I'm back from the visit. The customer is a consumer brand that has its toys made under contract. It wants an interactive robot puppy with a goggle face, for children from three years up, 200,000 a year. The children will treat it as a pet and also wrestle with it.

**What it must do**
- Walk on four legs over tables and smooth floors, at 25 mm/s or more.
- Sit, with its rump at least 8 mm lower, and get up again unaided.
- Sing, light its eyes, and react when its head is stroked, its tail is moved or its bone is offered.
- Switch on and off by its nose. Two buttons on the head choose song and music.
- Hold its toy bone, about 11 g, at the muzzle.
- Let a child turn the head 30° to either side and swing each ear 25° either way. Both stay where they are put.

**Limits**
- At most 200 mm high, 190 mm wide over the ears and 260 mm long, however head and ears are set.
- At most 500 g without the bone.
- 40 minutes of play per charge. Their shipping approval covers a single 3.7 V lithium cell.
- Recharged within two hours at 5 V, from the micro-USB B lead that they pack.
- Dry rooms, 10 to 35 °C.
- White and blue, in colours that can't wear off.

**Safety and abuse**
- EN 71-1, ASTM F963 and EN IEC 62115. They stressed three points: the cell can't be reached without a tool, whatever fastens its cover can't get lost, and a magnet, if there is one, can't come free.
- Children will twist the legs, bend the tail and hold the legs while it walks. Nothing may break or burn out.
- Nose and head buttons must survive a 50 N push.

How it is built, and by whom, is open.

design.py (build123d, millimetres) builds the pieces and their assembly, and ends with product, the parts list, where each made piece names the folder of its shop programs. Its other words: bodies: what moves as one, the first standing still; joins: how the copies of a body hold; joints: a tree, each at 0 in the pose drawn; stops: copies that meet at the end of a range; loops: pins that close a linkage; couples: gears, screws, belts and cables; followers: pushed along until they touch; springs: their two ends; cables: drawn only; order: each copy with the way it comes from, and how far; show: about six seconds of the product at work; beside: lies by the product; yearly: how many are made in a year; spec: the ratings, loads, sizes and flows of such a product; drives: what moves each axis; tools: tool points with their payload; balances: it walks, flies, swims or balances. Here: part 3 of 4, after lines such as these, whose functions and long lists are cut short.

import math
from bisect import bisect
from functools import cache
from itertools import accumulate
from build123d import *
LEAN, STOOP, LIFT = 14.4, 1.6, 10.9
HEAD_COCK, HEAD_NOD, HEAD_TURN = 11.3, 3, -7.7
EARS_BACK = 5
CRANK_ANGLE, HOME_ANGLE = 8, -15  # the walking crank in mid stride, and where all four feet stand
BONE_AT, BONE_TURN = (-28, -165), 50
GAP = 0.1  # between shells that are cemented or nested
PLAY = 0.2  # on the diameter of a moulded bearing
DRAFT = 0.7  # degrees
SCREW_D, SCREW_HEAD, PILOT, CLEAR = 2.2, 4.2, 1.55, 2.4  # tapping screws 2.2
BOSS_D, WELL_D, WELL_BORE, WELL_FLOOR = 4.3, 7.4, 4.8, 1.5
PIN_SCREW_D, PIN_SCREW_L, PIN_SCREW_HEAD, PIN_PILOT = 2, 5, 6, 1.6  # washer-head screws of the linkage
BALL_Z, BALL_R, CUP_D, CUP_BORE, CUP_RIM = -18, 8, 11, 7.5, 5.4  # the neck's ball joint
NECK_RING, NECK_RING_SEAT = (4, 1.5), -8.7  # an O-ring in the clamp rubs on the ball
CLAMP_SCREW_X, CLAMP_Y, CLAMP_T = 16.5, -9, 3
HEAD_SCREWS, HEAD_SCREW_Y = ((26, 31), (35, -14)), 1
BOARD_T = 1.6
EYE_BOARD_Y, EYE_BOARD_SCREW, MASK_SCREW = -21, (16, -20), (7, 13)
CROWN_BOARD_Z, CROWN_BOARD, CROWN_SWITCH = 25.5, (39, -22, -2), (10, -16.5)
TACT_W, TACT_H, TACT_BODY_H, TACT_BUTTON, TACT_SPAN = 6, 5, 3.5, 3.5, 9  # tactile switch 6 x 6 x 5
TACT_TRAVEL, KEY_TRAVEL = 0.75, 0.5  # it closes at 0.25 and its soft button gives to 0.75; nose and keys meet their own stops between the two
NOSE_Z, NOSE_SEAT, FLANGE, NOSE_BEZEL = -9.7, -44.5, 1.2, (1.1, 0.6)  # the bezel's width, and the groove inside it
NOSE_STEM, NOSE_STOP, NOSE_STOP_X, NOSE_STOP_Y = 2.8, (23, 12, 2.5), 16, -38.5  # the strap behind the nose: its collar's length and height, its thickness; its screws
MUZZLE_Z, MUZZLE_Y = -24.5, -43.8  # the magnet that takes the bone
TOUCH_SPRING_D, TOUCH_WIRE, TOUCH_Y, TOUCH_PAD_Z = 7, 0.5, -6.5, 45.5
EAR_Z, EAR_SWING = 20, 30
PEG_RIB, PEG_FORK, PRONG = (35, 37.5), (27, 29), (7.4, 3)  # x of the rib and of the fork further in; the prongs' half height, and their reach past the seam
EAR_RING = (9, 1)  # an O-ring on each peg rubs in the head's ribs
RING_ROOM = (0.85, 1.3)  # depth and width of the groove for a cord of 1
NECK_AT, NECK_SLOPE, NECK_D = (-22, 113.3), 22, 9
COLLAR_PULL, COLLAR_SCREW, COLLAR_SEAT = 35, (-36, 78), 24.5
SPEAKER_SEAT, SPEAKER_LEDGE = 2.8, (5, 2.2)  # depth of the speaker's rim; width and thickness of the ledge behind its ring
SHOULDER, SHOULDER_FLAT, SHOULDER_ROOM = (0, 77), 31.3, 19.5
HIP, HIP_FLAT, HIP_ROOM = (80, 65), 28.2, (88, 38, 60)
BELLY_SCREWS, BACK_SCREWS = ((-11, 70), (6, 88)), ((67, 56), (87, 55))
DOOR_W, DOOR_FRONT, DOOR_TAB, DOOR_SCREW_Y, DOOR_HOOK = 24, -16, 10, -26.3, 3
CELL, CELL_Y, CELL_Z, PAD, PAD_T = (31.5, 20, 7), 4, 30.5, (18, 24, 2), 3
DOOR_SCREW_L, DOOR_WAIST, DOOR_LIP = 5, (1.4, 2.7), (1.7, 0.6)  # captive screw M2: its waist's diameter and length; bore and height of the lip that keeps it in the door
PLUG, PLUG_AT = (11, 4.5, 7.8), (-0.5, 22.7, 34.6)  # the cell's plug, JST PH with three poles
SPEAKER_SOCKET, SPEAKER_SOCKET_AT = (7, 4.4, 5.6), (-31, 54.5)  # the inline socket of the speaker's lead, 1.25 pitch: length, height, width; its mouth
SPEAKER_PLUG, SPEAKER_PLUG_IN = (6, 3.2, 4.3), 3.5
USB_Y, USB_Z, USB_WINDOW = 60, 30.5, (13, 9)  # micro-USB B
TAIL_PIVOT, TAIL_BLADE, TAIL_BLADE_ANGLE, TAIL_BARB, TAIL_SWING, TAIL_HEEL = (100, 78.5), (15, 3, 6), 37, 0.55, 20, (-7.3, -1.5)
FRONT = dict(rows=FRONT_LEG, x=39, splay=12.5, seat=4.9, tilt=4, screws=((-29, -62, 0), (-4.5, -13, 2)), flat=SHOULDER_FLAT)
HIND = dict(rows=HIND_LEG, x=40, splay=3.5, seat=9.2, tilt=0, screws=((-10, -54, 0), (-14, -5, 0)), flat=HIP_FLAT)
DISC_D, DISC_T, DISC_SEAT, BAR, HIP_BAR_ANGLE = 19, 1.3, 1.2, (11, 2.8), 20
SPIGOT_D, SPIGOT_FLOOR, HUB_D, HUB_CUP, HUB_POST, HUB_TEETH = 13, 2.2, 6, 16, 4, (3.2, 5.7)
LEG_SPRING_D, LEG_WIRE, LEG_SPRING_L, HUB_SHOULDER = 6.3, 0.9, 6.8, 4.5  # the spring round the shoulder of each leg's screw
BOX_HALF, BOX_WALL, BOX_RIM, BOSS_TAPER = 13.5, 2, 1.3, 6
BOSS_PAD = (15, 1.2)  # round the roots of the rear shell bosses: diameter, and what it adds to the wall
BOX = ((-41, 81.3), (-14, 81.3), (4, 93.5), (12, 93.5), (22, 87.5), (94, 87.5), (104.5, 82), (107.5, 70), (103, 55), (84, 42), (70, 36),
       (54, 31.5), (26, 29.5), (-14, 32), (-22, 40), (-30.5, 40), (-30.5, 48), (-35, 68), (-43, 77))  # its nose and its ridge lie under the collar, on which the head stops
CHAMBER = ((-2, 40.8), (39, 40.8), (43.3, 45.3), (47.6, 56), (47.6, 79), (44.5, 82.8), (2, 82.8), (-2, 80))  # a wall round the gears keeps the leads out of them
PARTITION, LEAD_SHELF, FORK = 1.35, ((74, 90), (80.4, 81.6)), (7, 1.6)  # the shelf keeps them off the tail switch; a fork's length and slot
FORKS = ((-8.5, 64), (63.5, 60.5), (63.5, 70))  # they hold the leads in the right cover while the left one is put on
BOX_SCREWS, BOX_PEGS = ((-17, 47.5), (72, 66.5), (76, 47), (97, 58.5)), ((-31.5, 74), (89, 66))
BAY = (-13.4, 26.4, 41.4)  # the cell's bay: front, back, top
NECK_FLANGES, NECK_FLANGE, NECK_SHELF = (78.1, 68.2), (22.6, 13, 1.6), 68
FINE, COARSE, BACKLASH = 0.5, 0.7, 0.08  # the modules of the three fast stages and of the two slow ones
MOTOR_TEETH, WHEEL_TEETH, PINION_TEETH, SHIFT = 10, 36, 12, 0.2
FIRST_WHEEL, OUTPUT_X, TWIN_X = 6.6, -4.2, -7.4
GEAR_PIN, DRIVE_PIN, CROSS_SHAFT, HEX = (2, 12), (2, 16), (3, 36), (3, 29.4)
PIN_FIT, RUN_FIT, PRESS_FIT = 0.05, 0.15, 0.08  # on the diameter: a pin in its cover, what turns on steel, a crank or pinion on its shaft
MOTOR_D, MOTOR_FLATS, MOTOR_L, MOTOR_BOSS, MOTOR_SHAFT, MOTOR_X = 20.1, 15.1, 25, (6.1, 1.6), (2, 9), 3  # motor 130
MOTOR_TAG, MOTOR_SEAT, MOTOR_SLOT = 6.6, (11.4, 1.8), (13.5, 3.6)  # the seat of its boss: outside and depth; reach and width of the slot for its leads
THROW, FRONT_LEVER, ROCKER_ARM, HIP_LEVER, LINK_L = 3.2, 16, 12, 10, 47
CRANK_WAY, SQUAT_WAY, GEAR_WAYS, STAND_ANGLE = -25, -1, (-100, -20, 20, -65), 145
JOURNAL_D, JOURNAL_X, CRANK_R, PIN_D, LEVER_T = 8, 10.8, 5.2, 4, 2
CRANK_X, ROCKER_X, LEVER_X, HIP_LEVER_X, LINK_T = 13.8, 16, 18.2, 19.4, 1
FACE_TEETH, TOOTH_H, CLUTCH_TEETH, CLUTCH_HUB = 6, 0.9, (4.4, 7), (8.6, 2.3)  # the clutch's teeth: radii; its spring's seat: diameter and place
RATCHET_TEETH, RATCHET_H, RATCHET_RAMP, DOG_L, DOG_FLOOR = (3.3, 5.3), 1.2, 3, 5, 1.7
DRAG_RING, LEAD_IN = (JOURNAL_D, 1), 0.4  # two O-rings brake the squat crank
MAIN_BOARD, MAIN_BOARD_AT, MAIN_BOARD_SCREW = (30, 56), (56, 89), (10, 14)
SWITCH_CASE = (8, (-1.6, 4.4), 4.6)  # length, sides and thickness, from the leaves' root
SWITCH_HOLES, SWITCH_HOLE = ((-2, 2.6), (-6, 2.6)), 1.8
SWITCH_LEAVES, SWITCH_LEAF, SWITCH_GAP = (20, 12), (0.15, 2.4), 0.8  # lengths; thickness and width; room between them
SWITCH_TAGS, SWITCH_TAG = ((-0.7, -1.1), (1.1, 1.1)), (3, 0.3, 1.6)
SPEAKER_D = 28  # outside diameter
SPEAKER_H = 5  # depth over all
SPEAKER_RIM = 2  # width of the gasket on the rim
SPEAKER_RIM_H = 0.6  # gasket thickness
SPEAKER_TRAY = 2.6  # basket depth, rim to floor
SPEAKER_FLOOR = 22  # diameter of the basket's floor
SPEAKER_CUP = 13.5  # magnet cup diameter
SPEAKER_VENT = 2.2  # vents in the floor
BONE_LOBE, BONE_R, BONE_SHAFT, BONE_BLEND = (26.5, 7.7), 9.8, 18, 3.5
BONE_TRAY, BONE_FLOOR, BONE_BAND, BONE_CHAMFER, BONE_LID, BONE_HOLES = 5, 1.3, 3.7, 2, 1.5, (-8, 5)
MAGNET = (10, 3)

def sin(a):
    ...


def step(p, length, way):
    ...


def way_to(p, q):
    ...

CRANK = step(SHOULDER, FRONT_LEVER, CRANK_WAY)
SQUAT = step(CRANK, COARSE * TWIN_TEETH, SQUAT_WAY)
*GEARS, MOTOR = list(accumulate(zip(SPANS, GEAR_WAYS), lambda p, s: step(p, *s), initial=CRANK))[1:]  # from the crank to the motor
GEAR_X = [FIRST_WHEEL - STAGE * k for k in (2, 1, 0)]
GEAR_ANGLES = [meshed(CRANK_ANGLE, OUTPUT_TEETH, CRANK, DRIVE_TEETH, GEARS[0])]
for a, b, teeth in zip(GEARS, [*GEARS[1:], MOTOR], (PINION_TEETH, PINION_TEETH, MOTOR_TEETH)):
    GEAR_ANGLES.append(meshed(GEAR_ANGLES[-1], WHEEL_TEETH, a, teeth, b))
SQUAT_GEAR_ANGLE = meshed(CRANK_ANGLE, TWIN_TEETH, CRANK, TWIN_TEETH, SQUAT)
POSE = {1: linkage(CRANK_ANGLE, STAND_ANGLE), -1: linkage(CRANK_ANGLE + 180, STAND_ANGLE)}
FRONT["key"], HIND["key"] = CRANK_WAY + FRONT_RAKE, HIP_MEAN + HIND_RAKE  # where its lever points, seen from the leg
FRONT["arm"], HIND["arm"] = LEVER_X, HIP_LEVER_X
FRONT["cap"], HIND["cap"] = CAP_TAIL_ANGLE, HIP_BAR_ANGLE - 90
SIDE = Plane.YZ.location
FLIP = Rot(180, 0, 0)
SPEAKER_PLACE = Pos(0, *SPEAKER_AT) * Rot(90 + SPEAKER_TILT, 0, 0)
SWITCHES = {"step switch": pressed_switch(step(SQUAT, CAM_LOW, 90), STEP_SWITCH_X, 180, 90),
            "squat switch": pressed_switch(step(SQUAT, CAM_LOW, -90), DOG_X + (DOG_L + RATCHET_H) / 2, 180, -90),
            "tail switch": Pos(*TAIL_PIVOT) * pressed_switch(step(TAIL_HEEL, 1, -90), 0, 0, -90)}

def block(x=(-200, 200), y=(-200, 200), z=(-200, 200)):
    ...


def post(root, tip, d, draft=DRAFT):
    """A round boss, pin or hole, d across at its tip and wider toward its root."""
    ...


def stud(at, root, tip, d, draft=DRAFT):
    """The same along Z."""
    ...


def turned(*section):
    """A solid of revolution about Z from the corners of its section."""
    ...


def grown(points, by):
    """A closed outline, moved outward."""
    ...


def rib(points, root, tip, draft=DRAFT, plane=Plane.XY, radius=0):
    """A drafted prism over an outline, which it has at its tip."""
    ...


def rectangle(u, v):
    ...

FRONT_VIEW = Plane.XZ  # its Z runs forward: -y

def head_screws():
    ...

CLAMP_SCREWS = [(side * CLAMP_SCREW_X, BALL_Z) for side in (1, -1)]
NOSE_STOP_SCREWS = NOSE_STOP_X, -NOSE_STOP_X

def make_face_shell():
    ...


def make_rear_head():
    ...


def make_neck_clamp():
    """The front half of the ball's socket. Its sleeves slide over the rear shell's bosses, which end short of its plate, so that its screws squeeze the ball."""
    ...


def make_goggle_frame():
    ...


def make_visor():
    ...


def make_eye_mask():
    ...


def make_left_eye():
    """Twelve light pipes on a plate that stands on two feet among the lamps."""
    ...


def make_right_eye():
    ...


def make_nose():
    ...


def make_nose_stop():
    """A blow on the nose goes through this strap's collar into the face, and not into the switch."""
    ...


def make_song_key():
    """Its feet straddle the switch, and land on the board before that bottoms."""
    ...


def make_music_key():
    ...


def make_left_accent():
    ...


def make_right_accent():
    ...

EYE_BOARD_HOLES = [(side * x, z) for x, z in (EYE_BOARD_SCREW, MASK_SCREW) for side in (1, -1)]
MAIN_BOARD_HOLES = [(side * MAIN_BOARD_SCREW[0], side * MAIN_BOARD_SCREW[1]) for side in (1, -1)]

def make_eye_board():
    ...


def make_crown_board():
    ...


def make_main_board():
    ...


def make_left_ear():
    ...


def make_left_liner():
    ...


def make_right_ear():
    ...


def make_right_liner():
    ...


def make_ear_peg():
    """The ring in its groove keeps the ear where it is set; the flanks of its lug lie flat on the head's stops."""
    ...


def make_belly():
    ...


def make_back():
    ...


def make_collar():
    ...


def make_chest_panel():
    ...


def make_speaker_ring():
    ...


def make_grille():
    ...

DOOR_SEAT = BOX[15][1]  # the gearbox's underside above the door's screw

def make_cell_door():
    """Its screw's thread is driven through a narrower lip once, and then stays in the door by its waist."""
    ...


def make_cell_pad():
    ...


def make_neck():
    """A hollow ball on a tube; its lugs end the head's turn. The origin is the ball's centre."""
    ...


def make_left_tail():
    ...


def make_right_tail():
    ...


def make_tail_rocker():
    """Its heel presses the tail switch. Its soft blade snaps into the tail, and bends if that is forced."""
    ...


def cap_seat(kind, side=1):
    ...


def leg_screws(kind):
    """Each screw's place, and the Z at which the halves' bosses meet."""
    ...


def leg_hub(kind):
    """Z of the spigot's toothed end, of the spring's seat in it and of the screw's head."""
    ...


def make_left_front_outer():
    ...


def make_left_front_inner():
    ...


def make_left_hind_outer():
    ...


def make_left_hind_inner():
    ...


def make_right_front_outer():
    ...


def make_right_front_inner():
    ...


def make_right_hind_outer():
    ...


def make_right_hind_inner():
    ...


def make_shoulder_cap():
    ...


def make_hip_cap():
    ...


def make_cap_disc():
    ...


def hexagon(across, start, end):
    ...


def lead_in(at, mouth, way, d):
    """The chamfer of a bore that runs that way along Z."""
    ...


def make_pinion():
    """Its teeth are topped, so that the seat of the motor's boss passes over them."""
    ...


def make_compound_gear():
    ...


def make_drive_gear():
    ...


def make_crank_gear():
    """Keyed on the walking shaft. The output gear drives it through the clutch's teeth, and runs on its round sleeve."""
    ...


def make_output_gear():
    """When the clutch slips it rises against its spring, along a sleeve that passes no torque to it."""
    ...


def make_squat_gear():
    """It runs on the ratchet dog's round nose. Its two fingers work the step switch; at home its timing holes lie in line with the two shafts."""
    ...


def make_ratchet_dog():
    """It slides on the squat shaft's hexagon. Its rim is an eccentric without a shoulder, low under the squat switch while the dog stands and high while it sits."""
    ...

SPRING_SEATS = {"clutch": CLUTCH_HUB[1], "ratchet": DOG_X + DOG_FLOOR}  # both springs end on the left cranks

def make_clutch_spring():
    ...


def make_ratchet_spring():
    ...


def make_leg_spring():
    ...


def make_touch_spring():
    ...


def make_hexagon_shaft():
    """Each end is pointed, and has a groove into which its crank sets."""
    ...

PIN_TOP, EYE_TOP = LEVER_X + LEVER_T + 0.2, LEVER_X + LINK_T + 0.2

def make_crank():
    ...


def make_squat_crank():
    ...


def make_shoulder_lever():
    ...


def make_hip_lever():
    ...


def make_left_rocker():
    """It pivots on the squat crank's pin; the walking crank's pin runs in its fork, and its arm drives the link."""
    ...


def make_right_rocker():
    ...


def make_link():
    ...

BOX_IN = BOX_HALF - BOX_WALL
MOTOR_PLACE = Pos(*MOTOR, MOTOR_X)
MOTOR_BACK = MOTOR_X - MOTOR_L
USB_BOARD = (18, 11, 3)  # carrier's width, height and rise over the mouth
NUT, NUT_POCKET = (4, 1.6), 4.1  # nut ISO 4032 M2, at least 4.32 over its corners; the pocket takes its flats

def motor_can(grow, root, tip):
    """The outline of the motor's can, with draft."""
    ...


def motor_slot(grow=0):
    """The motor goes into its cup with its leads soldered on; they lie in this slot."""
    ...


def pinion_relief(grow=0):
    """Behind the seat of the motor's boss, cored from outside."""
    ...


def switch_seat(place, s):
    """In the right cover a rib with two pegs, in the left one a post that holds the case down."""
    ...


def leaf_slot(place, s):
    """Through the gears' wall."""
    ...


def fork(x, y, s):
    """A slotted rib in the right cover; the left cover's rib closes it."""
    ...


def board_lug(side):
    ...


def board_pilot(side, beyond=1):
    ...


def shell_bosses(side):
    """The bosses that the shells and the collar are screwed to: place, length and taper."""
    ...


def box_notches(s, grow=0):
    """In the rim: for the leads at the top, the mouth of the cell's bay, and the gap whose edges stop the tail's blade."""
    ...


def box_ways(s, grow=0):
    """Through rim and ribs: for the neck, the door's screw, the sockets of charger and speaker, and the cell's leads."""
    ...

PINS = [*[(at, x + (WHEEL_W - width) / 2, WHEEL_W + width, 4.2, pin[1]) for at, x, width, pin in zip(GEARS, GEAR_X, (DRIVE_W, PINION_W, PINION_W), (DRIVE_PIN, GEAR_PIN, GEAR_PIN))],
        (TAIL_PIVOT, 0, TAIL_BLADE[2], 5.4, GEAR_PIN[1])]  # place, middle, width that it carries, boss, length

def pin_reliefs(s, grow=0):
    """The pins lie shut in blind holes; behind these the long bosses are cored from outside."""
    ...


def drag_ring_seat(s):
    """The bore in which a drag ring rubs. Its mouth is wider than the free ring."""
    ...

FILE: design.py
def gearbox_cover(s):
    """s: 1 for the left cover, -1 for the right one, into which everything is laid."""
    wall, (bay_front, bay_back, bay_top), (mouth, level) = s * BOX_IN, BAY, SPEAKER_SOCKET_AT
    outline = grown(BOX, -BOX_HALF * sin(1))
    with BuildPart() as cover:
        add(rib(outline, 0, s * BOX_HALF, 1, radius=2.5))
        add(rib(grown(outline, -BOX_RIM), 0, wall, 1, radius=1.2), mode=Mode.SUBTRACT)
        add(box_notches(s), mode=Mode.SUBTRACT)
        # the wall round the gears, the guides of the leads, and the ribs that hold the speaker's socket
        add(rib(grown(CHAMBER, PARTITION), wall, 0) - rib(CHAMBER, -s * 0.1, wall + s * 0.1))
        add([slot for place in list(SWITCHES.values())[:2] for slot in leaf_slot(place, s)], mode=Mode.SUBTRACT)
        add([rib(rectangle(*LEAD_SHELF), wall, 0), *[prong for at in FORKS for prong in fork(*at, s)]])
        add([rib(rectangle((mouth + x, mouth + x + 1.2), (level - 3.5, level + 3.5)), wall, 0) for x in (3, SPEAKER_SOCKET[0] - 0.1)])
        # the cell's bay, open downward; the shelf under the neck; the pocket of the door's nut; the fork of the charging socket
        add([rib(rectangle(u, v), wall, 0) for u, v in (((bay_front, bay_back), (bay_top - 1.8, bay_top - 0.4)), ((bay_front, bay_front + 1.2), (32.6, bay_top - 0.65)),
                                                        ((bay_back - 1.2, bay_back), (30.2, bay_top - 0.65)), ((-34, NECK_AT[0] + 8), (NECK_SHELF - BOX_RIM, NECK_SHELF)))])
        add(rib(rectangle((PLUG_AT[1] - 1.8, bay_back - 0.6), (PLUG_AT[2] + PLUG[2] / 2 + 0.15, bay_top - 1)), wall, 0))  # over the cell's plug
        add([rib(rectangle((y - 0.6, y + 0.6), (31, bay_top - 1)), wall, s * (CELL[1] / 2 + 0.3)) for y in (CELL_Y - 9, CELL_Y + 6)])
        add(rib(rectangle((DOOR_SCREW_Y - 3, DOOR_SCREW_Y + 3.3), (DOOR_SEAT + 3.2, DOOR_SEAT + 4.4)), wall, 0))
        add([rib(rectangle((DOOR_SCREW_Y + k * NUT_POCKET / 2, DOOR_SCREW_Y + k * (NUT_POCKET / 2 + 1.4)), (DOOR_SEAT + 0.5, DOOR_SEAT + 4)), wall, 0) for k in (1, -1)])
        add(rib(rectangle((DOOR_SCREW_Y - 0.5, DOOR_SCREW_Y + 0.5), (DOOR_SEAT + 0.5, DOOR_SEAT + 4)), wall, s * 2.45))
        add(rib(rectangle((USB_Y - 3.9, USB_Y + 1), (USB_Z + 3.4, USB_Z + 15.5)), wall, s * 6.5))
        add(rib(rectangle((USB_Y - 2.3, USB_Y - 0.6), (USB_Z + USB_BOARD[2] + 1, USB_Z + USB_BOARD[2] + USB_BOARD[1] + 0.1)), s * 6, s * (USB_BOARD[0] / 2 + GAP)), mode=Mode.SUBTRACT)
        # bearings, all greased
        add([stud(at, wall, s * JOURNAL_X, JOURNAL_D + 4) for at in (CRANK, SQUAT)] + [stud(at, wall, s * 7, CROSS_SHAFT[0] + 3) for at in (SHOULDER, HIP)])
        add([stud(at, wall, middle + s * (width / 2 + 0.15), d) for at, middle, width, d, _ in PINS])
        add([part for place in SWITCHES.values() for part in switch_seat(place, s)])
        add([stud(at, wall + s, s * length, BOSS_D, taper) for at, length, taper in shell_bosses(s)])
        add([stud(at, wall + s, s * (BOX_HALF + BOSS_PAD[1]), BOSS_PAD[0]) for at in BACK_SCREWS])  # a push on the head bends the wall most at these
        add([stud(at, wall - s * 0.1, s * (length - 9.7), 2.6, taper) for at, length, taper in shell_bosses(s) if taper > DRAFT], mode=Mode.SUBTRACT)
        add([stud(at, wall, 0, WELL_D if s > 0 else BOSS_D) for at in BOX_SCREWS] + [stud(at, wall, 0, BOSS_D) for at in BOX_PEGS])
        for side in (1, -1):  # the main board lies on two bridges
            y, top = board_lug(side)[0], MAIN_BOARD_AT[1]
            add(rib(rectangle((y - 2.1, y + 2.1), (top - 2.5, top - 0.15)), 0, s * (BOX_HALF - 0.3)))
        add(rib(rectangle((board_lug(s)[0] - 2.3, board_lug(s)[0] + 2.3), (top - 6.8, top - 2.4)), s * (BOX_IN + 0.5), s * 7.5))
        if s > 0:  # the seat of the motor's boss sets the first mesh; it reaches two thirds round the boss
            add(stud(MOTOR, wall, MOTOR_X, MOTOR_SEAT[0]) - stud(GEARS[-1], 0, wall, FINE * WHEEL_TEETH + 2.4))
            add([motor_can(0.3, -0.1, MOTOR_X), stud(MOTOR, MOTOR_X, wall, MOTOR_BOSS[0] + GAP, 0), lead_in(MOTOR, MOTOR_X, 1, MOTOR_BOSS[0] - 0.3), pinion_relief()], mode=Mode.SUBTRACT)
            add([stud(at, 0, -2, 1.9, 0) for at in BOX_PEGS])
            add([stud(at, BOX_HALF + 1, WELL_FLOOR, WELL_BORE) for at in BOX_SCREWS] + [stud(at, -1, 3, CLEAR, 0) for at in BOX_SCREWS], mode=Mode.SUBTRACT)
        else:  # the motor's cup; its window takes the rear boss
            window = (MOTOR_BOSS[0] + GAP) / 2
            cup = motor_can(1.4, wall, MOTOR_BACK - 1.3)
            add(cup.solid().chamfer(1.1, None, cup.faces().sort_by(Axis.Z)[0].edges()))
            add([motor_can(0.05, 0.1, MOTOR_BACK), MOTOR_PLACE * block((-8, 8), (-window, window), (-40, -20)), motor_slot()], mode=Mode.SUBTRACT)
            add([stud(at, 0, -8.5, PILOT) for at in BOX_SCREWS] + [stud(at, 0, -3, 2, 0) for at in BOX_PEGS], mode=Mode.SUBTRACT)
        add([stud(at, 0, s * 20, JOURNAL_D + PLAY, 0) for at in (CRANK, SQUAT)] + [stud(at, 0, s * 20, CROSS_SHAFT[0] + PIN_FIT, 0) for at in (SHOULDER, HIP)], mode=Mode.SUBTRACT)
        add([stud(at, middle, middle + s * (length / 2 + 0.2), GEAR_PIN[0] + PIN_FIT, 0) for at, middle, _, _, length in PINS] + pin_reliefs(s), mode=Mode.SUBTRACT)
        add([stud(at, s * length, s * (length - 8.5), PILOT) for at, length, _ in shell_bosses(s)] + [board_pilot(s)], mode=Mode.SUBTRACT)
        add(drag_ring_seat(s), mode=Mode.SUBTRACT)
        add([lead_in(CRANK, s * BOX_HALF, -s, JOURNAL_D + PLAY), *[lead_in(at, z, way, CROSS_SHAFT[0]) for at in (SHOULDER, HIP) for z, way in ((s * 7, s), (s * BOX_HALF, -s))]], mode=Mode.SUBTRACT)
        add([lead_in(at, middle + s * (width / 2 + 0.15), s, GEAR_PIN[0]) for at, middle, width, _, _ in PINS], mode=Mode.SUBTRACT)
        add(box_ways(s), mode=Mode.SUBTRACT)
    return cover.part


def make_left_cover():
    return gearbox_cover(1)


def make_right_cover():
    return gearbox_cover(-1)


# ================================================================ bone

def bone_outline(inset, z):
    """Four lobes, blended into the shaft and into each other."""
    (x, y), half, reach = BONE_LOBE, BONE_SHAFT / 2, BONE_R + BONE_BLEND
    waist, cleft = (x - math.sqrt(reach**2 - (half + BONE_BLEND - y) ** 2), half + BONE_BLEND), (x + math.sqrt(reach**2 - y**2), 0)
    quarter = [(waist[0], half - inset), step(waist, BONE_BLEND + inset, -55), *[step(BONE_LOBE, BONE_R - inset, a) for a in (way_to(BONE_LOBE, waist), 45, way_to(BONE_LOBE, cleft))]]
    end = [*quarter, (cleft[0] - BONE_BLEND - inset, 0), *[(u, -v) for u, v in reversed(quarter)]]
    edges = []
    for way in (1, -1):
        points = [(way * u, way * v, z) for u, v in end]
        edges += [Edge.make_three_point_arc(*points[k:k + 3]) for k in range(0, 10, 2)] + [Edge.make_line(points[-1], (-points[0][0], -points[0][1], z))]
    return Wire(edges)


def bone(*levels):
    """A solid through outlines: inset, height."""
    return Solid.make_loft([bone_outline(*level) for level in levels], ruled=True)


def bone_holes():
    return [post((x, -30, BONE_TRAY + 2), (x, -BONE_SHAFT / 2 + 1.2, BONE_TRAY + 2), 1.6, 0) for x in BONE_HOLES]


def make_bone_tray():
    with BuildPart() as tray:
        add(bone((0.8, 0), (0.1, 0.7), (0, BONE_TRAY)))
        add(bone((1.6, BONE_FLOOR), (1.5, BONE_TRAY)), mode=Mode.SUBTRACT)
        add(stud((0, 0), 1, MAGNET[1] + 1, MAGNET[0] + 2.4) - stud((0, 0), 5, BONE_FLOOR, MAGNET[0] + GAP))
    return tray.part


def make_bone_band():
    top = BONE_TRAY + BONE_BAND
    with BuildPart() as band:
        add([bone((0, BONE_TRAY), (0.05, top - BONE_CHAMFER), (BONE_CHAMFER, top)), bone((1.6, BONE_TRAY - 1.2), (1.6, BONE_TRAY))])
        add([bone((2.6, top - 1), (2.6, top)), bone((2.7, BONE_TRAY - 1.2), (2.8, top - 2.3), (4, top - 2.2), (4, top - 1))], mode=Mode.SUBTRACT)
        add(bone_holes(), mode=Mode.SUBTRACT)
    return band.part


def make_bone_lid():
    seat = BONE_TRAY + BONE_BAND - 1
    with BuildPart() as lid:
        add(bone((2.65, seat), (2.65, seat + BONE_LID - 0.4), (3.05, seat + BONE_LID)))
        add(stud((0, 0), seat, BONE_FLOOR + MAGNET[1] + 0.05, 6) - stud((0, 0), 0, seat, 3.6))  # holds the magnet down
    return lid.part


# ================================================================ bought parts

def screw(d, length, head, top, point=True):
    """A cross-recessed screw from the section of its head."""
    tip = ((0.1 * d, -length), (d / 2, 0.8 * d - length)) if point else ((d / 2, -length),)
    with BuildPart() as part:
        add(turned((0, -length), *tip, *head, (0, top)))
        with Locations((0, 0, top)):
            Box(d, 0.45, 1.6, mode=Mode.SUBTRACT)
            Box(0.45, d, 1.6, mode=Mode.SUBTRACT)
    return part.part


def make_tapping_screw(length):
    return screw(SCREW_D, length, ((SCREW_D / 2, 0), (SCREW_HEAD / 2, 0), (SCREW_HEAD / 2, 1.05), (1.4, 1.8)), 1.8)


def make_shell_screw():
    return screw(SCREW_D, 8, ((SCREW_D / 2, -1.1), (SCREW_HEAD / 2, -0.1), (SCREW_HEAD / 2, 0)), 0)


def make_pin_screw():
    return screw(PIN_SCREW_D, PIN_SCREW_L, ((1, 0), (PIN_SCREW_HEAD / 2, 0), (PIN_SCREW_HEAD / 2, 0.5), (1.8, 0.5), (1.3, 1.6)), 1.6)


def make_hub_screw():
    shoulder = ((PIN_SCREW_D / 2, -HUB_SHOULDER), (HUB_POST / 2, -HUB_SHOULDER), (HUB_POST / 2, 0))
    return screw(PIN_SCREW_D, HUB_SHOULDER + PIN_SCREW_L, (*shoulder, (LEG_SPRING_D / 2 + 0.1, 0), (LEG_SPRING_D / 2 + 0.1, 0.6), (1.8, 0.6), (1.3, 1.6)), 1.6)


def make_door_screw():
    waist, length = DOOR_WAIST
    return screw(2, DOOR_SCREW_L, ((1, -length), (waist / 2, -length), (waist / 2, 0), (2, 0), (2, 1), (1.3, 1.6)), 1.6, point=False)


def make_door_nut():
    with BuildPart() as nut:
        add(hexagon(NUT[0], 0, NUT[1]))
        Cylinder(1, 5, mode=Mode.SUBTRACT)
    return nut.part


def make_dowel(d, length):
    return turned((0, 0), (0.4 * d, 0), (d / 2, 0.1 * d), (d / 2, length - 0.1 * d), (0.4 * d, length), (0, length))


def make_o_ring(bore, cord):
    with BuildPart() as ring:
        Torus((bore + cord) / 2, cord / 2)
    return ring.part


def make_magnet():
    return turned((0, 0), (MAGNET[0] / 2, 0), (MAGNET[0] / 2, MAGNET[1]), (0, MAGNET[1]))


def make_motor():
    with BuildPart() as motor:
        for shrink, start, length in ((0, 0, MOTOR_L - 5), (1, 5 - MOTOR_L, 5)):  # can and end cap
            with BuildSketch(Plane.XY.offset(start)):
                Circle((MOTOR_D - shrink) / 2)
                Rectangle(MOTOR_D + 1, MOTOR_FLATS - shrink, mode=Mode.INTERSECT)
            extrude(amount=-length)
        add([stud((0, 0), 0, MOTOR_BOSS[1], MOTOR_BOSS[0], 0), stud((0, 0), -MOTOR_L, -MOTOR_L - 1.5, MOTOR_BOSS[0], 0)])
        add([block((x - 0.2, x + 0.2), (-1, 1), (-MOTOR_L - 3, -MOTOR_L)) for x in (-MOTOR_TAG, MOTOR_TAG)])
        add(stud((0, 0), -2.6, 2, MOTOR_SHAFT[0] + 0.04, 0), mode=Mode.SUBTRACT)
    return motor.part


def make_motor_shaft():
    r, length = MOTOR_SHAFT[0] / 2, MOTOR_SHAFT[1]
    return turned((0, -2.5), (r, -2.5), (r, length - 0.2), (r - 0.2, length), (0, length))


def make_speaker_basket():
    a, b, g = SPEAKER_D / 2 - SPEAKER_RIM - 0.8, SPEAKER_FLOOR / 2, -SPEAKER_RIM_H
    with BuildPart() as basket:
        with BuildSketch(Plane.XZ):  # 0.5 mm sheet, pressed to a tray with a flat rim
            with BuildLine():
                Polyline((0, -SPEAKER_TRAY), (b, -SPEAKER_TRAY), (a, g), (SPEAKER_D / 2, g), (SPEAKER_D / 2, g - 0.5), (a + 0.5, g - 0.5), (b + 0.4, -SPEAKER_TRAY - 0.5), (0, -SPEAKER_TRAY - 0.5), close=True)
            make_face()
        revolve(axis=Axis.Z)
        with PolarLocations((SPEAKER_CUP + SPEAKER_FLOOR) / 4, 6):
            Cylinder(SPEAKER_VENT / 2, 100, mode=Mode.SUBTRACT)
        with Locations((0, 0, -SPEAKER_H)):
            Cylinder(SPEAKER_CUP / 2, SPEAKER_H - SPEAKER_TRAY, align=(Align.CENTER, Align.CENTER, Align.MIN))  # the magnet in its cup
        fillet(basket.edges().group_by(Axis.Z)[0], 0.5)
    return basket.part


def make_speaker_cone():
    a, g, c = SPEAKER_D / 2 - SPEAKER_RIM, -SPEAKER_RIM_H, SPEAKER_CUP * 0.36
    roll, low = 0.07 * SPEAKER_D, -SPEAKER_TRAY + 0.6
    with BuildPart() as cone:
        with BuildSketch(Plane.XZ):  # rim, roll, cone and dome: one curve drawn twice, 0.25 mm apart
            with BuildLine():
                for up in (0, 0.25):
                    Line((a - 0.02, g + up), (a - 0.8, g + up))
                    ThreePointArc((a - 0.8, g + up), (a - 0.8 - roll / 2, g + up + 0.1 * roll), (a - 0.8 - roll, g + up))
                    Line((a - 0.8 - roll, g + up), (c, low + up))
                    ThreePointArc((c, low + up), (c / 2, low + up + 0.19 * c), (0, low + up + 0.25 * c))
                Line((a - 0.02, g), (a - 0.02, g + 0.25))
                Line((0, low + 0.25 * c), (0, low + 0.25 * c + 0.25))
            make_face()
        revolve(axis=Axis.Z)
    return cone.part


def make_speaker_gasket():
    with BuildPart() as gasket:
        Cylinder(SPEAKER_D / 2, SPEAKER_RIM_H, align=(Align.CENTER, Align.CENTER, Align.MAX))
        Cylinder(SPEAKER_D / 2 - SPEAKER_RIM, SPEAKER_RIM_H, align=(Align.CENTER, Align.CENTER, Align.MAX), mode=Mode.SUBTRACT)
    return gasket.part


def make_speaker_terminals():
    wide = (SPEAKER_FLOOR - SPEAKER_CUP) / 2 - 0.6
    with BuildPart() as terminals:
        with Locations((0, -(SPEAKER_FLOOR + SPEAKER_CUP) / 4, -SPEAKER_TRAY - 0.5)):
            Box(SPEAKER_CUP * 0.38, wide, 0.6, align=(Align.CENTER, Align.CENTER, Align.MAX))
        with Locations((-SPEAKER_CUP * 0.1, -(SPEAKER_FLOOR + SPEAKER_CUP) / 4, -SPEAKER_TRAY - 1.1), (SPEAKER_CUP * 0.1, -(SPEAKER_FLOOR + SPEAKER_CUP) / 4, -SPEAKER_TRAY - 1.1)):
            Cylinder(min(wide, SPEAKER_CUP * 0.2) * 0.4, 0.2, align=(Align.CENTER, Align.CENTER, Align.MAX))  # solder
    return terminals.part


def make_cell():
    long, wide, thick = CELL
    with BuildPart() as cell:
        add(block((-wide / 2, wide / 2), (-long / 2, long / 2 - 4.5), (0, thick)))
        fillet(cell.edges().filter_by(Axis.Y), 2)
        add(block((0.75 - wide / 2, wide / 2 - 0.75), (long / 2 - 4.5, long / 2), (1.7, thick - 1.7)))  # protection board
    return cell.part


def make_cell_plug():
    """The plug of the cell's lead, in the socket of the lead to the main board."""
    long, thick, wide = PLUG
    with BuildPart() as plug:
        add([block((2 - long / 2, long / 2), (-thick / 2, thick / 2), (-wide / 2, wide / 2)), block((-long / 2, 0), (0.5 - thick / 2, thick / 2 - 0.5), (0.5 - wide / 2, wide / 2 - 0.5))])
    return plug.part


def make_charging_socket():
    """Micro-USB B: its mouth of 6.9 x 1.85 lies on z = 0."""
    wide, high, rise = USB_BOARD
    with BuildPart() as socket:
        add(block((-3.75, 3.75), (-0.65, 1.85), (0, 5.6)))
        add(block((-3.45, 3.45), (-0.3, 1.55), (0, 3.8)) - block((-2.5, 2.5), (0, 0.6), (0.6, 4)), mode=Mode.SUBTRACT)
        add([block((-wide / 2, wide / 2), (-2.25, -0.65), (rise + 1.1, rise + high)), block((-4, 4), (-2.25, -0.65), (0.8, rise + 2))])
    return socket.part


def make_speaker_socket():
    """Its mouth lies on y = 0."""
    (long, high, wide), (_, plug_high, plug_wide) = SPEAKER_SOCKET, SPEAKER_PLUG
    with BuildPart() as socket:
        add(block((-wide / 2, wide / 2), (0, long), (-high / 2, high / 2)))
        add(block((0.02 - plug_wide / 2, plug_wide / 2 - 0.02), (0, SPEAKER_PLUG_IN), (0.02 - plug_high / 2, plug_high / 2 - 0.02)), mode=Mode.SUBTRACT)
    return socket.part


def make_speaker_plug():
    long, high, wide = SPEAKER_PLUG
    with BuildPart() as plug:
        add(block((-wide / 2, wide / 2), (SPEAKER_PLUG_IN - long, SPEAKER_PLUG_IN), (-high / 2, high / 2)))
        chamfer(plug.faces().sort_by(Axis.Y)[-1].edges(), 0.3)
    return plug.part


def make_switch_case():
    (long, sides, thick), (tag, tag_t, tag_w) = SWITCH_CASE, SWITCH_TAG
    with BuildPart() as case:
        add(block((-long, 0), sides, (-thick / 2, thick / 2)))
        add([block((-long - tag, -long), (y - tag_t / 2, y + tag_t / 2), (z - tag_w / 2, z + tag_w / 2)) for y, z in SWITCH_TAGS])
        add([stud(hole, -thick, thick, SWITCH_HOLE, 0) for hole in SWITCH_HOLES], mode=Mode.SUBTRACT)
        Cylinder(SWITCH_GAP / 2 + 0.3, SWITCH_LEAF[1] + 0.2, mode=Mode.SUBTRACT)  # the leaves' root
    return case.part


def make_switch_leaves():
    """The long leaf is pressed onto the short one, and takes it along."""
    thick, wide = SWITCH_LEAF
    with BuildPart() as leaves:
        Cylinder(SWITCH_GAP / 2 + 0.25, wide)
        add([block((0, long), (k * SWITCH_GAP / 2, k * (SWITCH_GAP / 2 + thick)), (-wide / 2, wide / 2)) for k, long in zip((-1, 1), SWITCH_LEAVES)])
    return leaves.part


def make_tact_body():
    with BuildPart() as body:
        add(block((-TACT_W / 2, TACT_W / 2), (-TACT_W / 2, TACT_W / 2), (0, TACT_BODY_H)))
        add([block((-TACT_SPAN / 2, TACT_SPAN / 2), (y - 0.35, y + 0.35), (0, 0.3)) for y in (-2.25, 2.25)])
        add(stud((0, 0), TACT_BODY_H - 0.8 - TACT_TRAVEL, TACT_H, TACT_BUTTON + 0.2, 0), mode=Mode.SUBTRACT)
    return body.part


def make_tact_button():
    r, low = TACT_BUTTON / 2, TACT_BODY_H - 0.8
    return turned((0, low), (r, low), (r, TACT_H - 0.15), (r - 0.15, TACT_H), (0, TACT_H))


# ================================================================ where things stand

SIDES = (1, -1)  # left, right
DOG = Pos(0, 0, LIFT) * Rot(STOOP, LEAN, 0)
WORKS = DOG * SIDE
SKULL = DOG * Pos(0, *NECK_AT) * Rot(0, 0, HEAD_TURN) * Rot(HEAD_NOD, 0, 0) * Rot(0, HEAD_COCK, 0) * Pos(0, 0, -BALL_Z)
EARS = SKULL * Pos(0, 0, EAR_Z) * Rot(EARS_BACK, 0, 0) * Pos(0, 0, -EAR_Z) * SIDE
CHEST_PLACE = DOG * SPEAKER_PLACE
SPEAKER_RIM_PLACE = CHEST_PLACE * Pos(0, 0, -SPEAKER_SEAT)
BONE_PLACE = Pos(*BONE_AT) * Rot(0, 0, BONE_TURN)
EYE_BOARD_PLACE = SKULL * FRONT_VIEW.offset(-EYE_BOARD_Y - BOARD_T).location
MAIN_BOARD_PLACE = DOG * Pos(0, *MAIN_BOARD_AT)
BUTTON_PLACES = [EYE_BOARD_PLACE * Pos(0, NOSE_Z, BOARD_T), *[SKULL * Pos(s * CROWN_SWITCH[0], CROWN_SWITCH[1], CROWN_BOARD_Z + BOARD_T) * Rot(0, 0, 90) for s in SIDES]]
CRANK_ANGLES = {1: CRANK_ANGLE, -1: CRANK_ANGLE + 180}


def on_axle(at, angle=0, side=1, z=0):
    """A flat or turning piece of the works, turned over for the right side."""
    return WORKS * Pos(*at, side * z) * Rot(0, 0, angle) * Rot(90 - 90 * side, 0, 0)


def on_leg(kind, side):
    pivot, lever = (SHOULDER, "shoulder") if kind is FRONT else (HIP, "hip")
    return on_axle(pivot, POSE[side][lever] - kind["key"], z=side * kind["x"])


def on_hub(kind, side, level):
    return on_leg(kind, side) * Pos(0, 0, side * leg_hub(kind)[level]) * Rot(90 - 90 * side, 0, 0)


def on_cap(kind, side):
    return on_leg(kind, side) * cap_seat(kind, side) * Rot(0, 0, kind["cap"]) * Rot(90 - 90 * side, 0, 0)


def on_link(side):
    eye, pin = POSE[side]["eye"], POSE[side]["hip_pin"]
    return on_axle(step(eye, LINK_L / 2, way_to(eye, pin)), way_to(eye, pin), side, LEVER_X)


LEGS = [(kind, side) for kind in (FRONT, HIND) for side in SIDES]

if __name__ == "__main__":
    compound_gear, hexagon_shaft, link, ear_peg = make_compound_gear(), make_hexagon_shaft(), make_link(), make_ear_peg()
    walking_crank, squat_crank = make_crank(), make_squat_crank()
    shoulder_lever, hip_lever, shoulder_cap, hip_cap, cap_disc = make_shoulder_lever(), make_hip_lever(), make_shoulder_cap(), make_hip_cap(), make_cap_disc()
    short_screw, long_screw, shell_screw, pin_screw = make_tapping_screw(6.5), make_tapping_screw(8), make_shell_screw(), make_pin_screw()
    gear_pin, cross_shaft, drag_ring = make_dowel(*GEAR_PIN), make_dowel(*CROSS_SHAFT), make_o_ring(*DRAG_RING)
    ear_ring, leg_spring, hub_screw, magnet = make_o_ring(*EAR_RING), make_leg_spring(), make_hub_screw(), make_magnet()
    switch_case, switch_leaves, tact_body, tact_button = make_switch_case(), make_switch_leaves(), make_tact_body(), make_tact_button()
    assembly = Compound(children=[
        WORKS * make_right_cover(),  # Right cover-1
        WORKS * make_left_cover(),  # Left cover-1
        *[on_axle(at, z=WELL_FLOOR) * long_screw for at in BOX_SCREWS],  # Gearbox screw
        WORKS * MOTOR_PLACE * make_motor(),  # Motor-1
        WORKS * MOTOR_PLACE * make_motor_shaft(),  # Motor shaft-1
        on_axle(MOTOR, GEAR_ANGLES[-1], z=FIRST_WHEEL - 0.7) * make_pinion(),  # Pinion-1

        on_axle(GEARS[0], z=PINS[0][1] - DRIVE_PIN[1] / 2) * make_dowel(*DRIVE_PIN),  # Drive pin-1
        *[on_axle(at, z=middle - length / 2) * gear_pin for at, middle, _, _, length in PINS[1:]],  # Pivot pin
        on_axle(GEARS[0], GEAR_ANGLES[0], z=GEAR_X[0]) * make_drive_gear(),  # Drive gear-1
        *[on_axle(at, angle, z=x) * compound_gear for at, angle, x in list(zip(GEARS, GEAR_ANGLES, GEAR_X))[1:]],  # Compound gear
        *[on_axle(at, z=-CROSS_SHAFT[1] / 2) * cross_shaft for at in (SHOULDER, HIP)],  # Cross shaft
        *[on_axle(at, angle + 30) * hexagon_shaft for at, angle in ((CRANK, CRANK_ANGLE), (SQUAT, STAND_ANGLE))],  # Hexagon shaft
        on_axle(CRANK, CRANK_ANGLE) * make_crank_gear(),  # Crank gear-1
        on_axle(CRANK, CRANK_ANGLE) * make_output_gear(),  # Output gear-1
        on_axle(CRANK, z=SPRING_SEATS["clutch"]) * make_clutch_spring(),  # Clutch spring-1
        on_axle(SQUAT, SQUAT_GEAR_ANGLE) * make_squat_gear(),  # Squat gear-1
        on_axle(SQUAT, STAND_ANGLE) * make_ratchet_dog(),  # Ratchet dog-1
        on_axle(SQUAT, z=SPRING_SEATS["ratchet"]) * make_ratchet_spring(),  # Ratchet spring-1
        *[on_axle(CRANK, CRANK_ANGLES[s], s) * walking_crank for s in SIDES],  # Crank
        *[on_axle(SQUAT, STAND_ANGLE, s) * squat_crank for s in SIDES],  # Squat crank
        *[on_axle(SQUAT, 0, s, BOX_HALF - RING_ROOM[1] + DRAG_RING[1] / 2) * drag_ring for s in SIDES],  # Drag ring
        on_axle(POSE[1]["pivot"], POSE[1]["rocker"]) * make_left_rocker(),  # Left rocker-1
        on_axle(POSE[-1]["pivot"], POSE[-1]["rocker"]) * make_right_rocker(),  # Right rocker-1
        *[on_link(s) * link for s in SIDES],  # Link
        *[on_axle(SHOULDER, POSE[s]["shoulder"], s) * shoulder_lever for s in SIDES],  # Shoulder lever
        *[on_axle(HIP, POSE[s]["hip"], s) * hip_lever for s in SIDES],  # Hip lever
        *[on_axle(POSE[s][pin], 0, s, z) * pin_screw for pin, z in (("pin", PIN_TOP), ("pivot", PIN_TOP), ("eye", EYE_TOP)) for s in SIDES],  # Pin screw
        *[WORKS * place * switch_case for place in SWITCHES.values()],  # Leaf switch
        *[WORKS * place * switch_leaves for place in SWITCHES.values()],  # Switch leaves
        DOG * Pos(0, *SPEAKER_SOCKET_AT) * make_speaker_socket(),  # Speaker socket-1
        DOG * Pos(0, *SPEAKER_SOCKET_AT) * make_speaker_plug(),  # Speaker plug-1
        DOG * Pos(0, USB_Y, USB_Z) * make_charging_socket(),  # Charging socket-1
        MAIN_BOARD_PLACE * make_main_board(),  # Main board-1
        *[MAIN_BOARD_PLACE * Pos(*at, BOARD_T) * short_screw for at in MAIN_BOARD_HOLES],  # Main board screw
        DOG * make_belly(),  # Belly-1
        DOG * make_back(),  # Back-1
        *[on_axle(at, 0, s, flat - 0.2) * shell_screw for screws, flat in ((BELLY_SCREWS, SHOULDER_FLAT), (BACK_SCREWS, HIP_FLAT)) for at in screws for s in SIDES],  # Shell screw
        DOG * make_collar(),  # Collar-1
        on_axle(COLLAR_SCREW, 0, -1, COLLAR_SEAT) * short_screw,  # Collar screw-1
        DOG * make_chest_panel(),  # Chest panel-1
        CHEST_PLACE * make_speaker_ring(),  # Speaker ring-1
        CHEST_PLACE * make_grille(),  # Grille-1
        SPEAKER_RIM_PLACE * make_speaker_basket(),  # Speaker basket-1
        SPEAKER_RIM_PLACE * make_speaker_cone(),  # Speaker cone-1
        SPEAKER_RIM_PLACE * make_speaker_gasket(),  # Speaker gasket-1
        SPEAKER_RIM_PLACE * make_speaker_terminals(),  # Speaker terminals-1
        DOG * Pos(0, CELL_Y, CELL_Z) * make_cell(),  # Cell-1
        DOG * Pos(0, CELL_Y, CELL_Z + CELL[2]) * make_cell_pad(),  # Cell pad-1
        DOG * Pos(*PLUG_AT) * Rot(0, 0, 180) * make_cell_plug(),  # Cell plug-1
        DOG * make_cell_door(),  # Cell door-1
        DOG * Pos(0, DOOR_SCREW_Y, DOOR_SEAT - WELL_FLOOR) * FLIP * make_door_screw(),  # Door screw-1
        DOG * Pos(0, DOOR_SCREW_Y, DOOR_SEAT + BOX_RIM + 0.1) * Rot(0, 0, 90) * make_door_nut(),  # Door nut-1
        on_axle(TAIL_PIVOT) * make_tail_rocker(),  # Tail rocker-1
        on_axle(TAIL_PIVOT) * make_left_tail(),  # Left tail-1
        on_axle(TAIL_PIVOT) * make_right_tail(),  # Right tail-1
        DOG * Pos(0, *NECK_AT) * make_neck(),  # Neck-1
        SKULL * make_rear_head(),  # Rear head-1
        SKULL * Pos(0, 0, BALL_Z) * make_neck_clamp(),  # Neck clamp-1
        SKULL * Pos(0, NECK_RING_SEAT + 0.45 * NECK_RING[1], BALL_Z) * Rot(90, 0, 0) * make_o_ring(*NECK_RING),  # Neck ring-1
        SKULL * make_face_shell(),  # Face shell-1
        *[SKULL * Pos(x, HEAD_SCREW_Y + WELL_FLOOR, z) * Rot(-90, 0, 0) * long_screw for x, z in head_screws()],  # Head screw
        *[SKULL * Pos(x, CLAMP_Y - CLAMP_T, z) * Rot(90, 0, 0) * long_screw for x, z in CLAMP_SCREWS],  # Clamp screw
        SKULL * make_goggle_frame(),  # Goggle frame-1
        SKULL * make_visor(),  # Visor-1
        SKULL * make_eye_mask(),  # Eye mask-1
        SKULL * make_left_eye(),  # Left eye-1
        SKULL * make_right_eye(),  # Right eye-1
        EYE_BOARD_PLACE * make_eye_board(),  # Eye board-1
        *[EYE_BOARD_PLACE * Pos(*at) * FLIP * short_screw for at in EYE_BOARD_HOLES],  # Eye board screw
        SKULL * make_nose(),  # Nose-1
        SKULL * make_nose_stop(),  # Nose stop-1
        *[SKULL * Pos(x, NOSE_STOP_Y + NOSE_STOP[2], NOSE_Z) * Rot(-90, 0, 0) * short_screw for x in NOSE_STOP_SCREWS],  # Nose stop screw
        SKULL * Pos(0, MUZZLE_Y, MUZZLE_Z) * Rot(-90, 0, 0) * magnet,  # Muzzle magnet-1
        SKULL * Pos(0, 0, CROWN_BOARD_Z) * make_crown_board(),  # Crown board-1
        SKULL * Pos(0, TOUCH_Y, CROWN_BOARD_Z + BOARD_T) * make_touch_spring(),  # Touch spring-1
        *[place * tact_body for place in BUTTON_PLACES],  # Tactile switch
        *[place * tact_button for place in BUTTON_PLACES],  # Tactile button
        SKULL * make_song_key(),  # Song key-1
        SKULL * make_music_key(),  # Music key-1
        SKULL * make_left_accent(),  # Left accent-1
        SKULL * make_right_accent(),  # Right accent-1
        *[EARS * Rot(0, 90 - 90 * s, 0) * ear_peg for s in SIDES],  # Ear peg
        *[EARS * Pos(0, EAR_Z, s * sum(PEG_RIB) / 2) * ear_ring for s in SIDES],  # Ear ring
        EARS * make_left_liner(),  # Left liner-1
        EARS * make_left_ear(),  # Left ear-1
        EARS * make_right_liner(),  # Right liner-1
        EARS * make_right_ear(),  # Right ear-1
        on_leg(FRONT, 1) * make_left_front_inner(),  # Left front inner-1
        on_leg(FRONT, 1) * make_left_front_outer(),  # Left front outer-1
        on_leg(FRONT, -1) * make_right_front_inner(),  # Right front inner-1
        on_leg(FRONT, -1) * make_right_front_outer(),  # Right front outer-1
        on_leg(HIND, 1) * make_left_hind_inner(),  # Left hind inner-1
        on_leg(HIND, 1) * make_left_hind_outer(),  # Left hind outer-1
        on_leg(HIND, -1) * make_right_hind_inner(),  # Right hind inner-1
        on_leg(HIND, -1) * make_right_hind_outer(),  # Right hind outer-1
        *[on_leg(kind, s) * Pos(*at, s * (z - WELL_FLOOR)) * Rot(90 + 90 * s, 0, 0) * short_screw for kind, s in LEGS for at, z in leg_screws(kind)],  # Leg screw
        *[on_hub(kind, s, 1) * leg_spring for kind, s in LEGS],  # Leg spring
        *[on_hub(kind, s, 2) * hub_screw for kind, s in LEGS],  # Hub screw
        *[on_cap(FRONT, s) * shoulder_cap for s in SIDES],  # Shoulder cap
        *[on_cap(HIND, s) * hip_cap for s in SIDES],  # Hip cap
        *[on_cap(kind, s) * Pos(0, 0, DISC_SEAT) * cap_disc for kind, s in LEGS],  # Cap disc
        BONE_PLACE * make_bone_tray(),  # Bone tray-1
        BONE_PLACE * Pos(0, 0, BONE_FLOOR) * magnet,  # Bone magnet-1
        BONE_PLACE * make_bone_band(),  # Bone band-1
        BONE_PLACE * make_bone_lid(),  # Bone lid-1
    ])


# ================================================================ the product

def point(frame, *at):
    return [round(v, 3) for v in (frame * Pos(*at)).position]


def way(frame, *along):
    return [round(v, 5) for v in ((frame * Pos(*along)).position - frame.position).normalized()]


def copies(name, *numbers):
    return [f"{name}-{n}" for n in numbers]


def made(material, finish, *names, **more):
    return {name: {"folder": name.lower().replace(" ", "_"), "material": material, "finish": finish, **more} for name in names}


def self_cutting(d, start, length):
    return [{"male": True, "d": d, "pitch": -0.8, "from": [0, 0, -start], "to": [0, 0, -length]}]


def axle(name, moves, at, on="torso", **more):
    return {"name": name, "type": "hinge", "on": on, "moves": moves, "at": point(WORKS, *at, 0), "axis": ACROSS, **more}


def put(names, frame=None, along=(0, 0, 1), travel=40):
    names = [names] if isinstance(names, str) else names
    return {"put": names, "from": way(frame, *along), "travel": travel} if frame else {"put": names}


ACROSS, HAND = way(WORKS, 0, 0, 1), {1: "left", -1: "right"}
WHITE, BLUE, BLACK, NATURAL = "#f4f4f6 plastic", "#1560c4 plastic", "#141416 plastic", "#ebe8dc plastic"
LEG_HALVES = [f"{side} {end} {half}" for end in ("front", "hind") for side in ("Left", "Right") for half in ("inner", "outer")]
MOTOR_NAME, SPEAKER_NAME = "small brushed DC motor 130, 3.7 V, 13000 rpm, knurled shaft", "small loudspeaker 28 x 5, 8 ohm, 0.5 W"
LEAF_NAME, TACT_NAME = "leaf switch, case 8 x 6, leaves 20 long, normally open, 0.5 A", "tactile switch 6 x 6 x 5 with soft silicone button, surface mount, 1.6 N"

pieces = {
    **made("ABS", WHITE, "Face shell", "Rear head", "Song key", "Music key", "Ear peg", "Left ear", "Right ear", "Neck clamp", "Nose stop", "Belly", "Cell door", "Grille",
           "Left tail", "Right tail", *LEG_HALVES, "Cap disc", "Bone tray", "Bone lid"),
    **made("ABS", BLUE, "Goggle frame", "Left accent", "Right accent", "Collar", "Back", "Speaker ring", "Shoulder cap", "Hip cap", "Left cover", "Right cover", "Bone band"),
    **made("ABS", BLUE, "Left liner", "Right liner", inside="#10224e plastic"),
    **made("ABS", BLACK, "Nose", "Eye mask", "Chest panel"),
    **made("PC", "smoked black clear", "Visor"),
    **made("PC", "#a0f4ff plastic", "Left eye", "Right eye"),
    **made("PC", BLUE, "Neck"),
    **made("TPU", WHITE, "Tail rocker"),
    **made("acetal (POM)", NATURAL, "Pinion", "Compound gear", "Drive gear", "Output gear", "Squat gear", "Crank",
           "Left rocker", "Right rocker", "Shoulder lever", "Hip lever"),
    **made("acetal (POM)", NATURAL, "Squat crank", folder="crank"),  # all four cranks come from one mould
    **made("PA6", NATURAL, "Crank gear", "Ratchet dog"),  # acetal runs and clicks on them
    **made("steel DC01", "zinc steel", "Link"),
    **made("free-cutting steel 11SMnPb30", "steel", "Hexagon shaft"),
    **made("spring steel", "steel", "Clutch spring", "Ratchet spring", "Leg spring"),
    **made("spring steel", "nickel", "Touch spring"),
    **made("foam", "black foam", "Cell pad"),
    **made("FR4", "green", "Main board", "Eye board", "Crown board"),
    **{name: {"bought": "TAPPING 2.2x8"} for name in ("Gearbox screw", "Head screw", "Clamp screw")},
    **{name: {"bought": "TAPPING 2.2x6.5"} for name in ("Main board screw", "Eye board screw", "Nose stop screw", "Collar screw", "Leg screw")},
    "Shell screw": {"bought": "countersunk tapping screw ISO 7050 ST2.2 x 8", "material": "steel", "finish": "zinc steel", "grams": 0.2, "threads": self_cutting(SCREW_D, 1.1, 8)},
    "Pin screw": {"bought": "washer-head tapping screw PWA 2 x 5", "material": "steel", "finish": "zinc steel", "grams": 0.25, "threads": self_cutting(PIN_SCREW_D, 0, PIN_SCREW_L)},
    "Hub screw": {"bought": "washer-head shoulder tapping screw 2 x 5, shoulder 4 x 4.5", "material": "steel", "finish": "zinc steel", "grams": 0.75,
                  "threads": self_cutting(PIN_SCREW_D, HUB_SHOULDER, HUB_SHOULDER + PIN_SCREW_L)},
    "Door screw": {"bought": "captive pan-head screw M2 x 5, waist 1.4 x 2.7", "material": "steel", "finish": "zinc steel", "grams": 0.2,
                   "threads": [{"male": True, "d": 2, "pitch": 0.4, "from": [0, 0, -DOOR_WAIST[1]], "to": [0, 0, -DOOR_SCREW_L]}]},
    "Door nut": {"bought": "ISO4032 M2"},
    "Pivot pin": {"bought": "ISO2338 2x12"},
    "Drive pin": {"bought": "ISO2338 2x16"},
    "Cross shaft": {"bought": "ISO2338 3x36"},
    "Drag ring": {"bought": "ORING 8x1"},
    "Neck ring": {"bought": "ORING 4x1.5"},
    "Ear ring": {"bought": "ORING 9x1"},
    **{name: {"bought": "MAGNET 10x3"} for name in ("Muzzle magnet", "Bone magnet")},
    "Motor": {"bought": MOTOR_NAME, "material": "steel", "finish": "zinc steel", "grams": 16.6},
    "Motor shaft": {"bought": MOTOR_NAME, "material": "steel", "finish": "steel", "grams": 0.27},
    "Leaf switch": {"bought": LEAF_NAME, "material": "PA6", "finish": "black plastic", "grams": 0.3},
    "Switch leaves": {"bought": LEAF_NAME, "material": "phosphor bronze", "finish": "silver-plated", "grams": 0.12},
    "Tactile switch": {"bought": TACT_NAME, "material": "PA6", "finish": "black plastic", "grams": 0.25},
    "Tactile button": {"bought": TACT_NAME, "material": "PA6", "finish": "black plastic", "grams": 0.034},
    "Speaker basket": {"bought": SPEAKER_NAME, "material": "zinc steel", "finish": "zinc steel", "grams": 5.2},
    "Speaker cone": {"bought": SPEAKER_NAME, "material": "paper or polyester film", "finish": "black", "grams": 0.16, "flexible": True},
    "Speaker gasket": {"bought": SPEAKER_NAME, "material": "grey board", "finish": "grey", "grams": 0.08},
    "Speaker terminals": {"bought": SPEAKER_NAME, "material": "epoxy board with solder pads", "finish": "green", "grams": 0.03},
    "Speaker socket": {"bought": "inline socket, 2 poles, pitch 1.25, 1 A", "material": "PA6", "finish": "white plastic", "grams": 0.15},
    "Speaker plug": {"bought": "plug, 2 poles, pitch 1.25, 1 A", "material": "PA6", "finish": "white plastic", "grams": 0.1},
    "Cell": {"bought": "lithium polymer cell 702030, 3.7 V 350 mAh, with protection board and thermistor 10k, three leads", "material": "aluminium", "finish": "aluminium", "grams": 8.5},
    "Cell plug": {"bought": "JST PH plug in its inline socket, 3 poles, 2 A", "material": "PA6", "finish": "white plastic", "grams": 0.5},
    "Charging socket": {"bought": "micro-USB B socket on a solder carrier, 5 V 1 A", "material": "steel", "finish": "steel", "grams": 1},
}

GEAR_COPIES = ["Drive gear-1", *copies("Compound gear", 1, 2)]
SLIDERS = (("clutch", "crank", CRANK, TOOTH_H), ("ratchet", "squat crank", SQUAT, RATCHET_H))  # what slides on a shaft against its spring, and the height of its teeth
KEYS = {"nose": ("Nose-1", "Nose stop-1"), "song key": ("Song key-1", "Crown board-1"), "music key": ("Music key-1", "Crown board-1")}  # and what each lands on
HOME = HOME_ANGLE - CRANK_ANGLE
bodies = {
    "torso": ["Right cover-1"],
    "rotor": ["Motor shaft-1", "Pinion-1"],
    **{f"gear {n}": [gear] for n, gear in enumerate(GEAR_COPIES, 1)},
    "crank": ["Hexagon shaft-1", "Crank gear-1", "Clutch spring-1", *copies("Crank", 1, 2), *copies("Pin screw", 1, 2)],
    "clutch": ["Output gear-1"],
    "squat gear": ["Squat gear-1"],
    "squat crank": ["Hexagon shaft-2", "Ratchet spring-1", *copies("Squat crank", 1, 2), *copies("Drag ring", 1, 2), *copies("Pin screw", 3, 4)],
    "ratchet": ["Ratchet dog-1"],
    "tail": ["Tail rocker-1", "Left tail-1", "Right tail-1"],
    **{name: [f"Switch leaves-{n}"] for n, name in enumerate(SWITCHES, 1)},
    "head": ["Rear head-1", "Face shell-1", "Neck clamp-1", "Neck ring-1", *copies("Head screw", 1, 2, 3, 4), *copies("Clamp screw", 1, 2), "Goggle frame-1", "Visor-1", "Eye mask-1",
             "Left eye-1", "Right eye-1", "Eye board-1", *copies("Eye board screw", 1, 2, 3, 4), "Nose stop-1", *copies("Nose stop screw", 1, 2), "Muzzle magnet-1", "Crown board-1",
             "Touch spring-1", *copies("Tactile switch", 1, 2, 3), "Left accent-1", "Right accent-1"],
    **{name: [key, f"Tactile button-{n}"] for n, (name, (key, _)) in enumerate(KEYS.items(), 1)},
}
joins = [
    ["Pinion-1", "Motor shaft-1", "press"],
    *[[copy, f"Hexagon shaft-{n}", "press"] for n, name in enumerate(("Crank", "Squat crank"), 1) for copy in copies(name, 1, 2)],
    ["Speaker plug-1", "Speaker socket-1", "press"],
    *[["Tail rocker-1", half, "snap"] for half in ("Left tail-1", "Right tail-1")],
    *[[a + "-1", b + "-1", "glue"] for a, b in (
        ("Chest panel", "Belly"), ("Speaker ring", "Belly"), ("Grille", "Speaker ring"), ("Speaker gasket", "Speaker ring"), ("Cell pad", "Cell"),
        ("Left tail", "Right tail"), ("Goggle frame", "Face shell"), ("Visor", "Goggle frame"), ("Left accent", "Face shell"),
        ("Right accent", "Face shell"), ("Muzzle magnet", "Face shell"), ("Left eye", "Eye mask"), ("Right eye", "Eye mask"))],
    *[[f"Tactile switch-{n}", board, "solder"] for n, board in ((1, "Eye board-1"), (2, "Crown board-1"), (3, "Crown board-1"))],
    ["Touch spring-1", "Crown board-1", "solder"],
    ["Bone magnet-1", "Bone tray-1", "glue"], ["Bone band-1", "Bone tray-1", "glue"], ["Bone lid-1", "Bone band-1", "glue"],
]
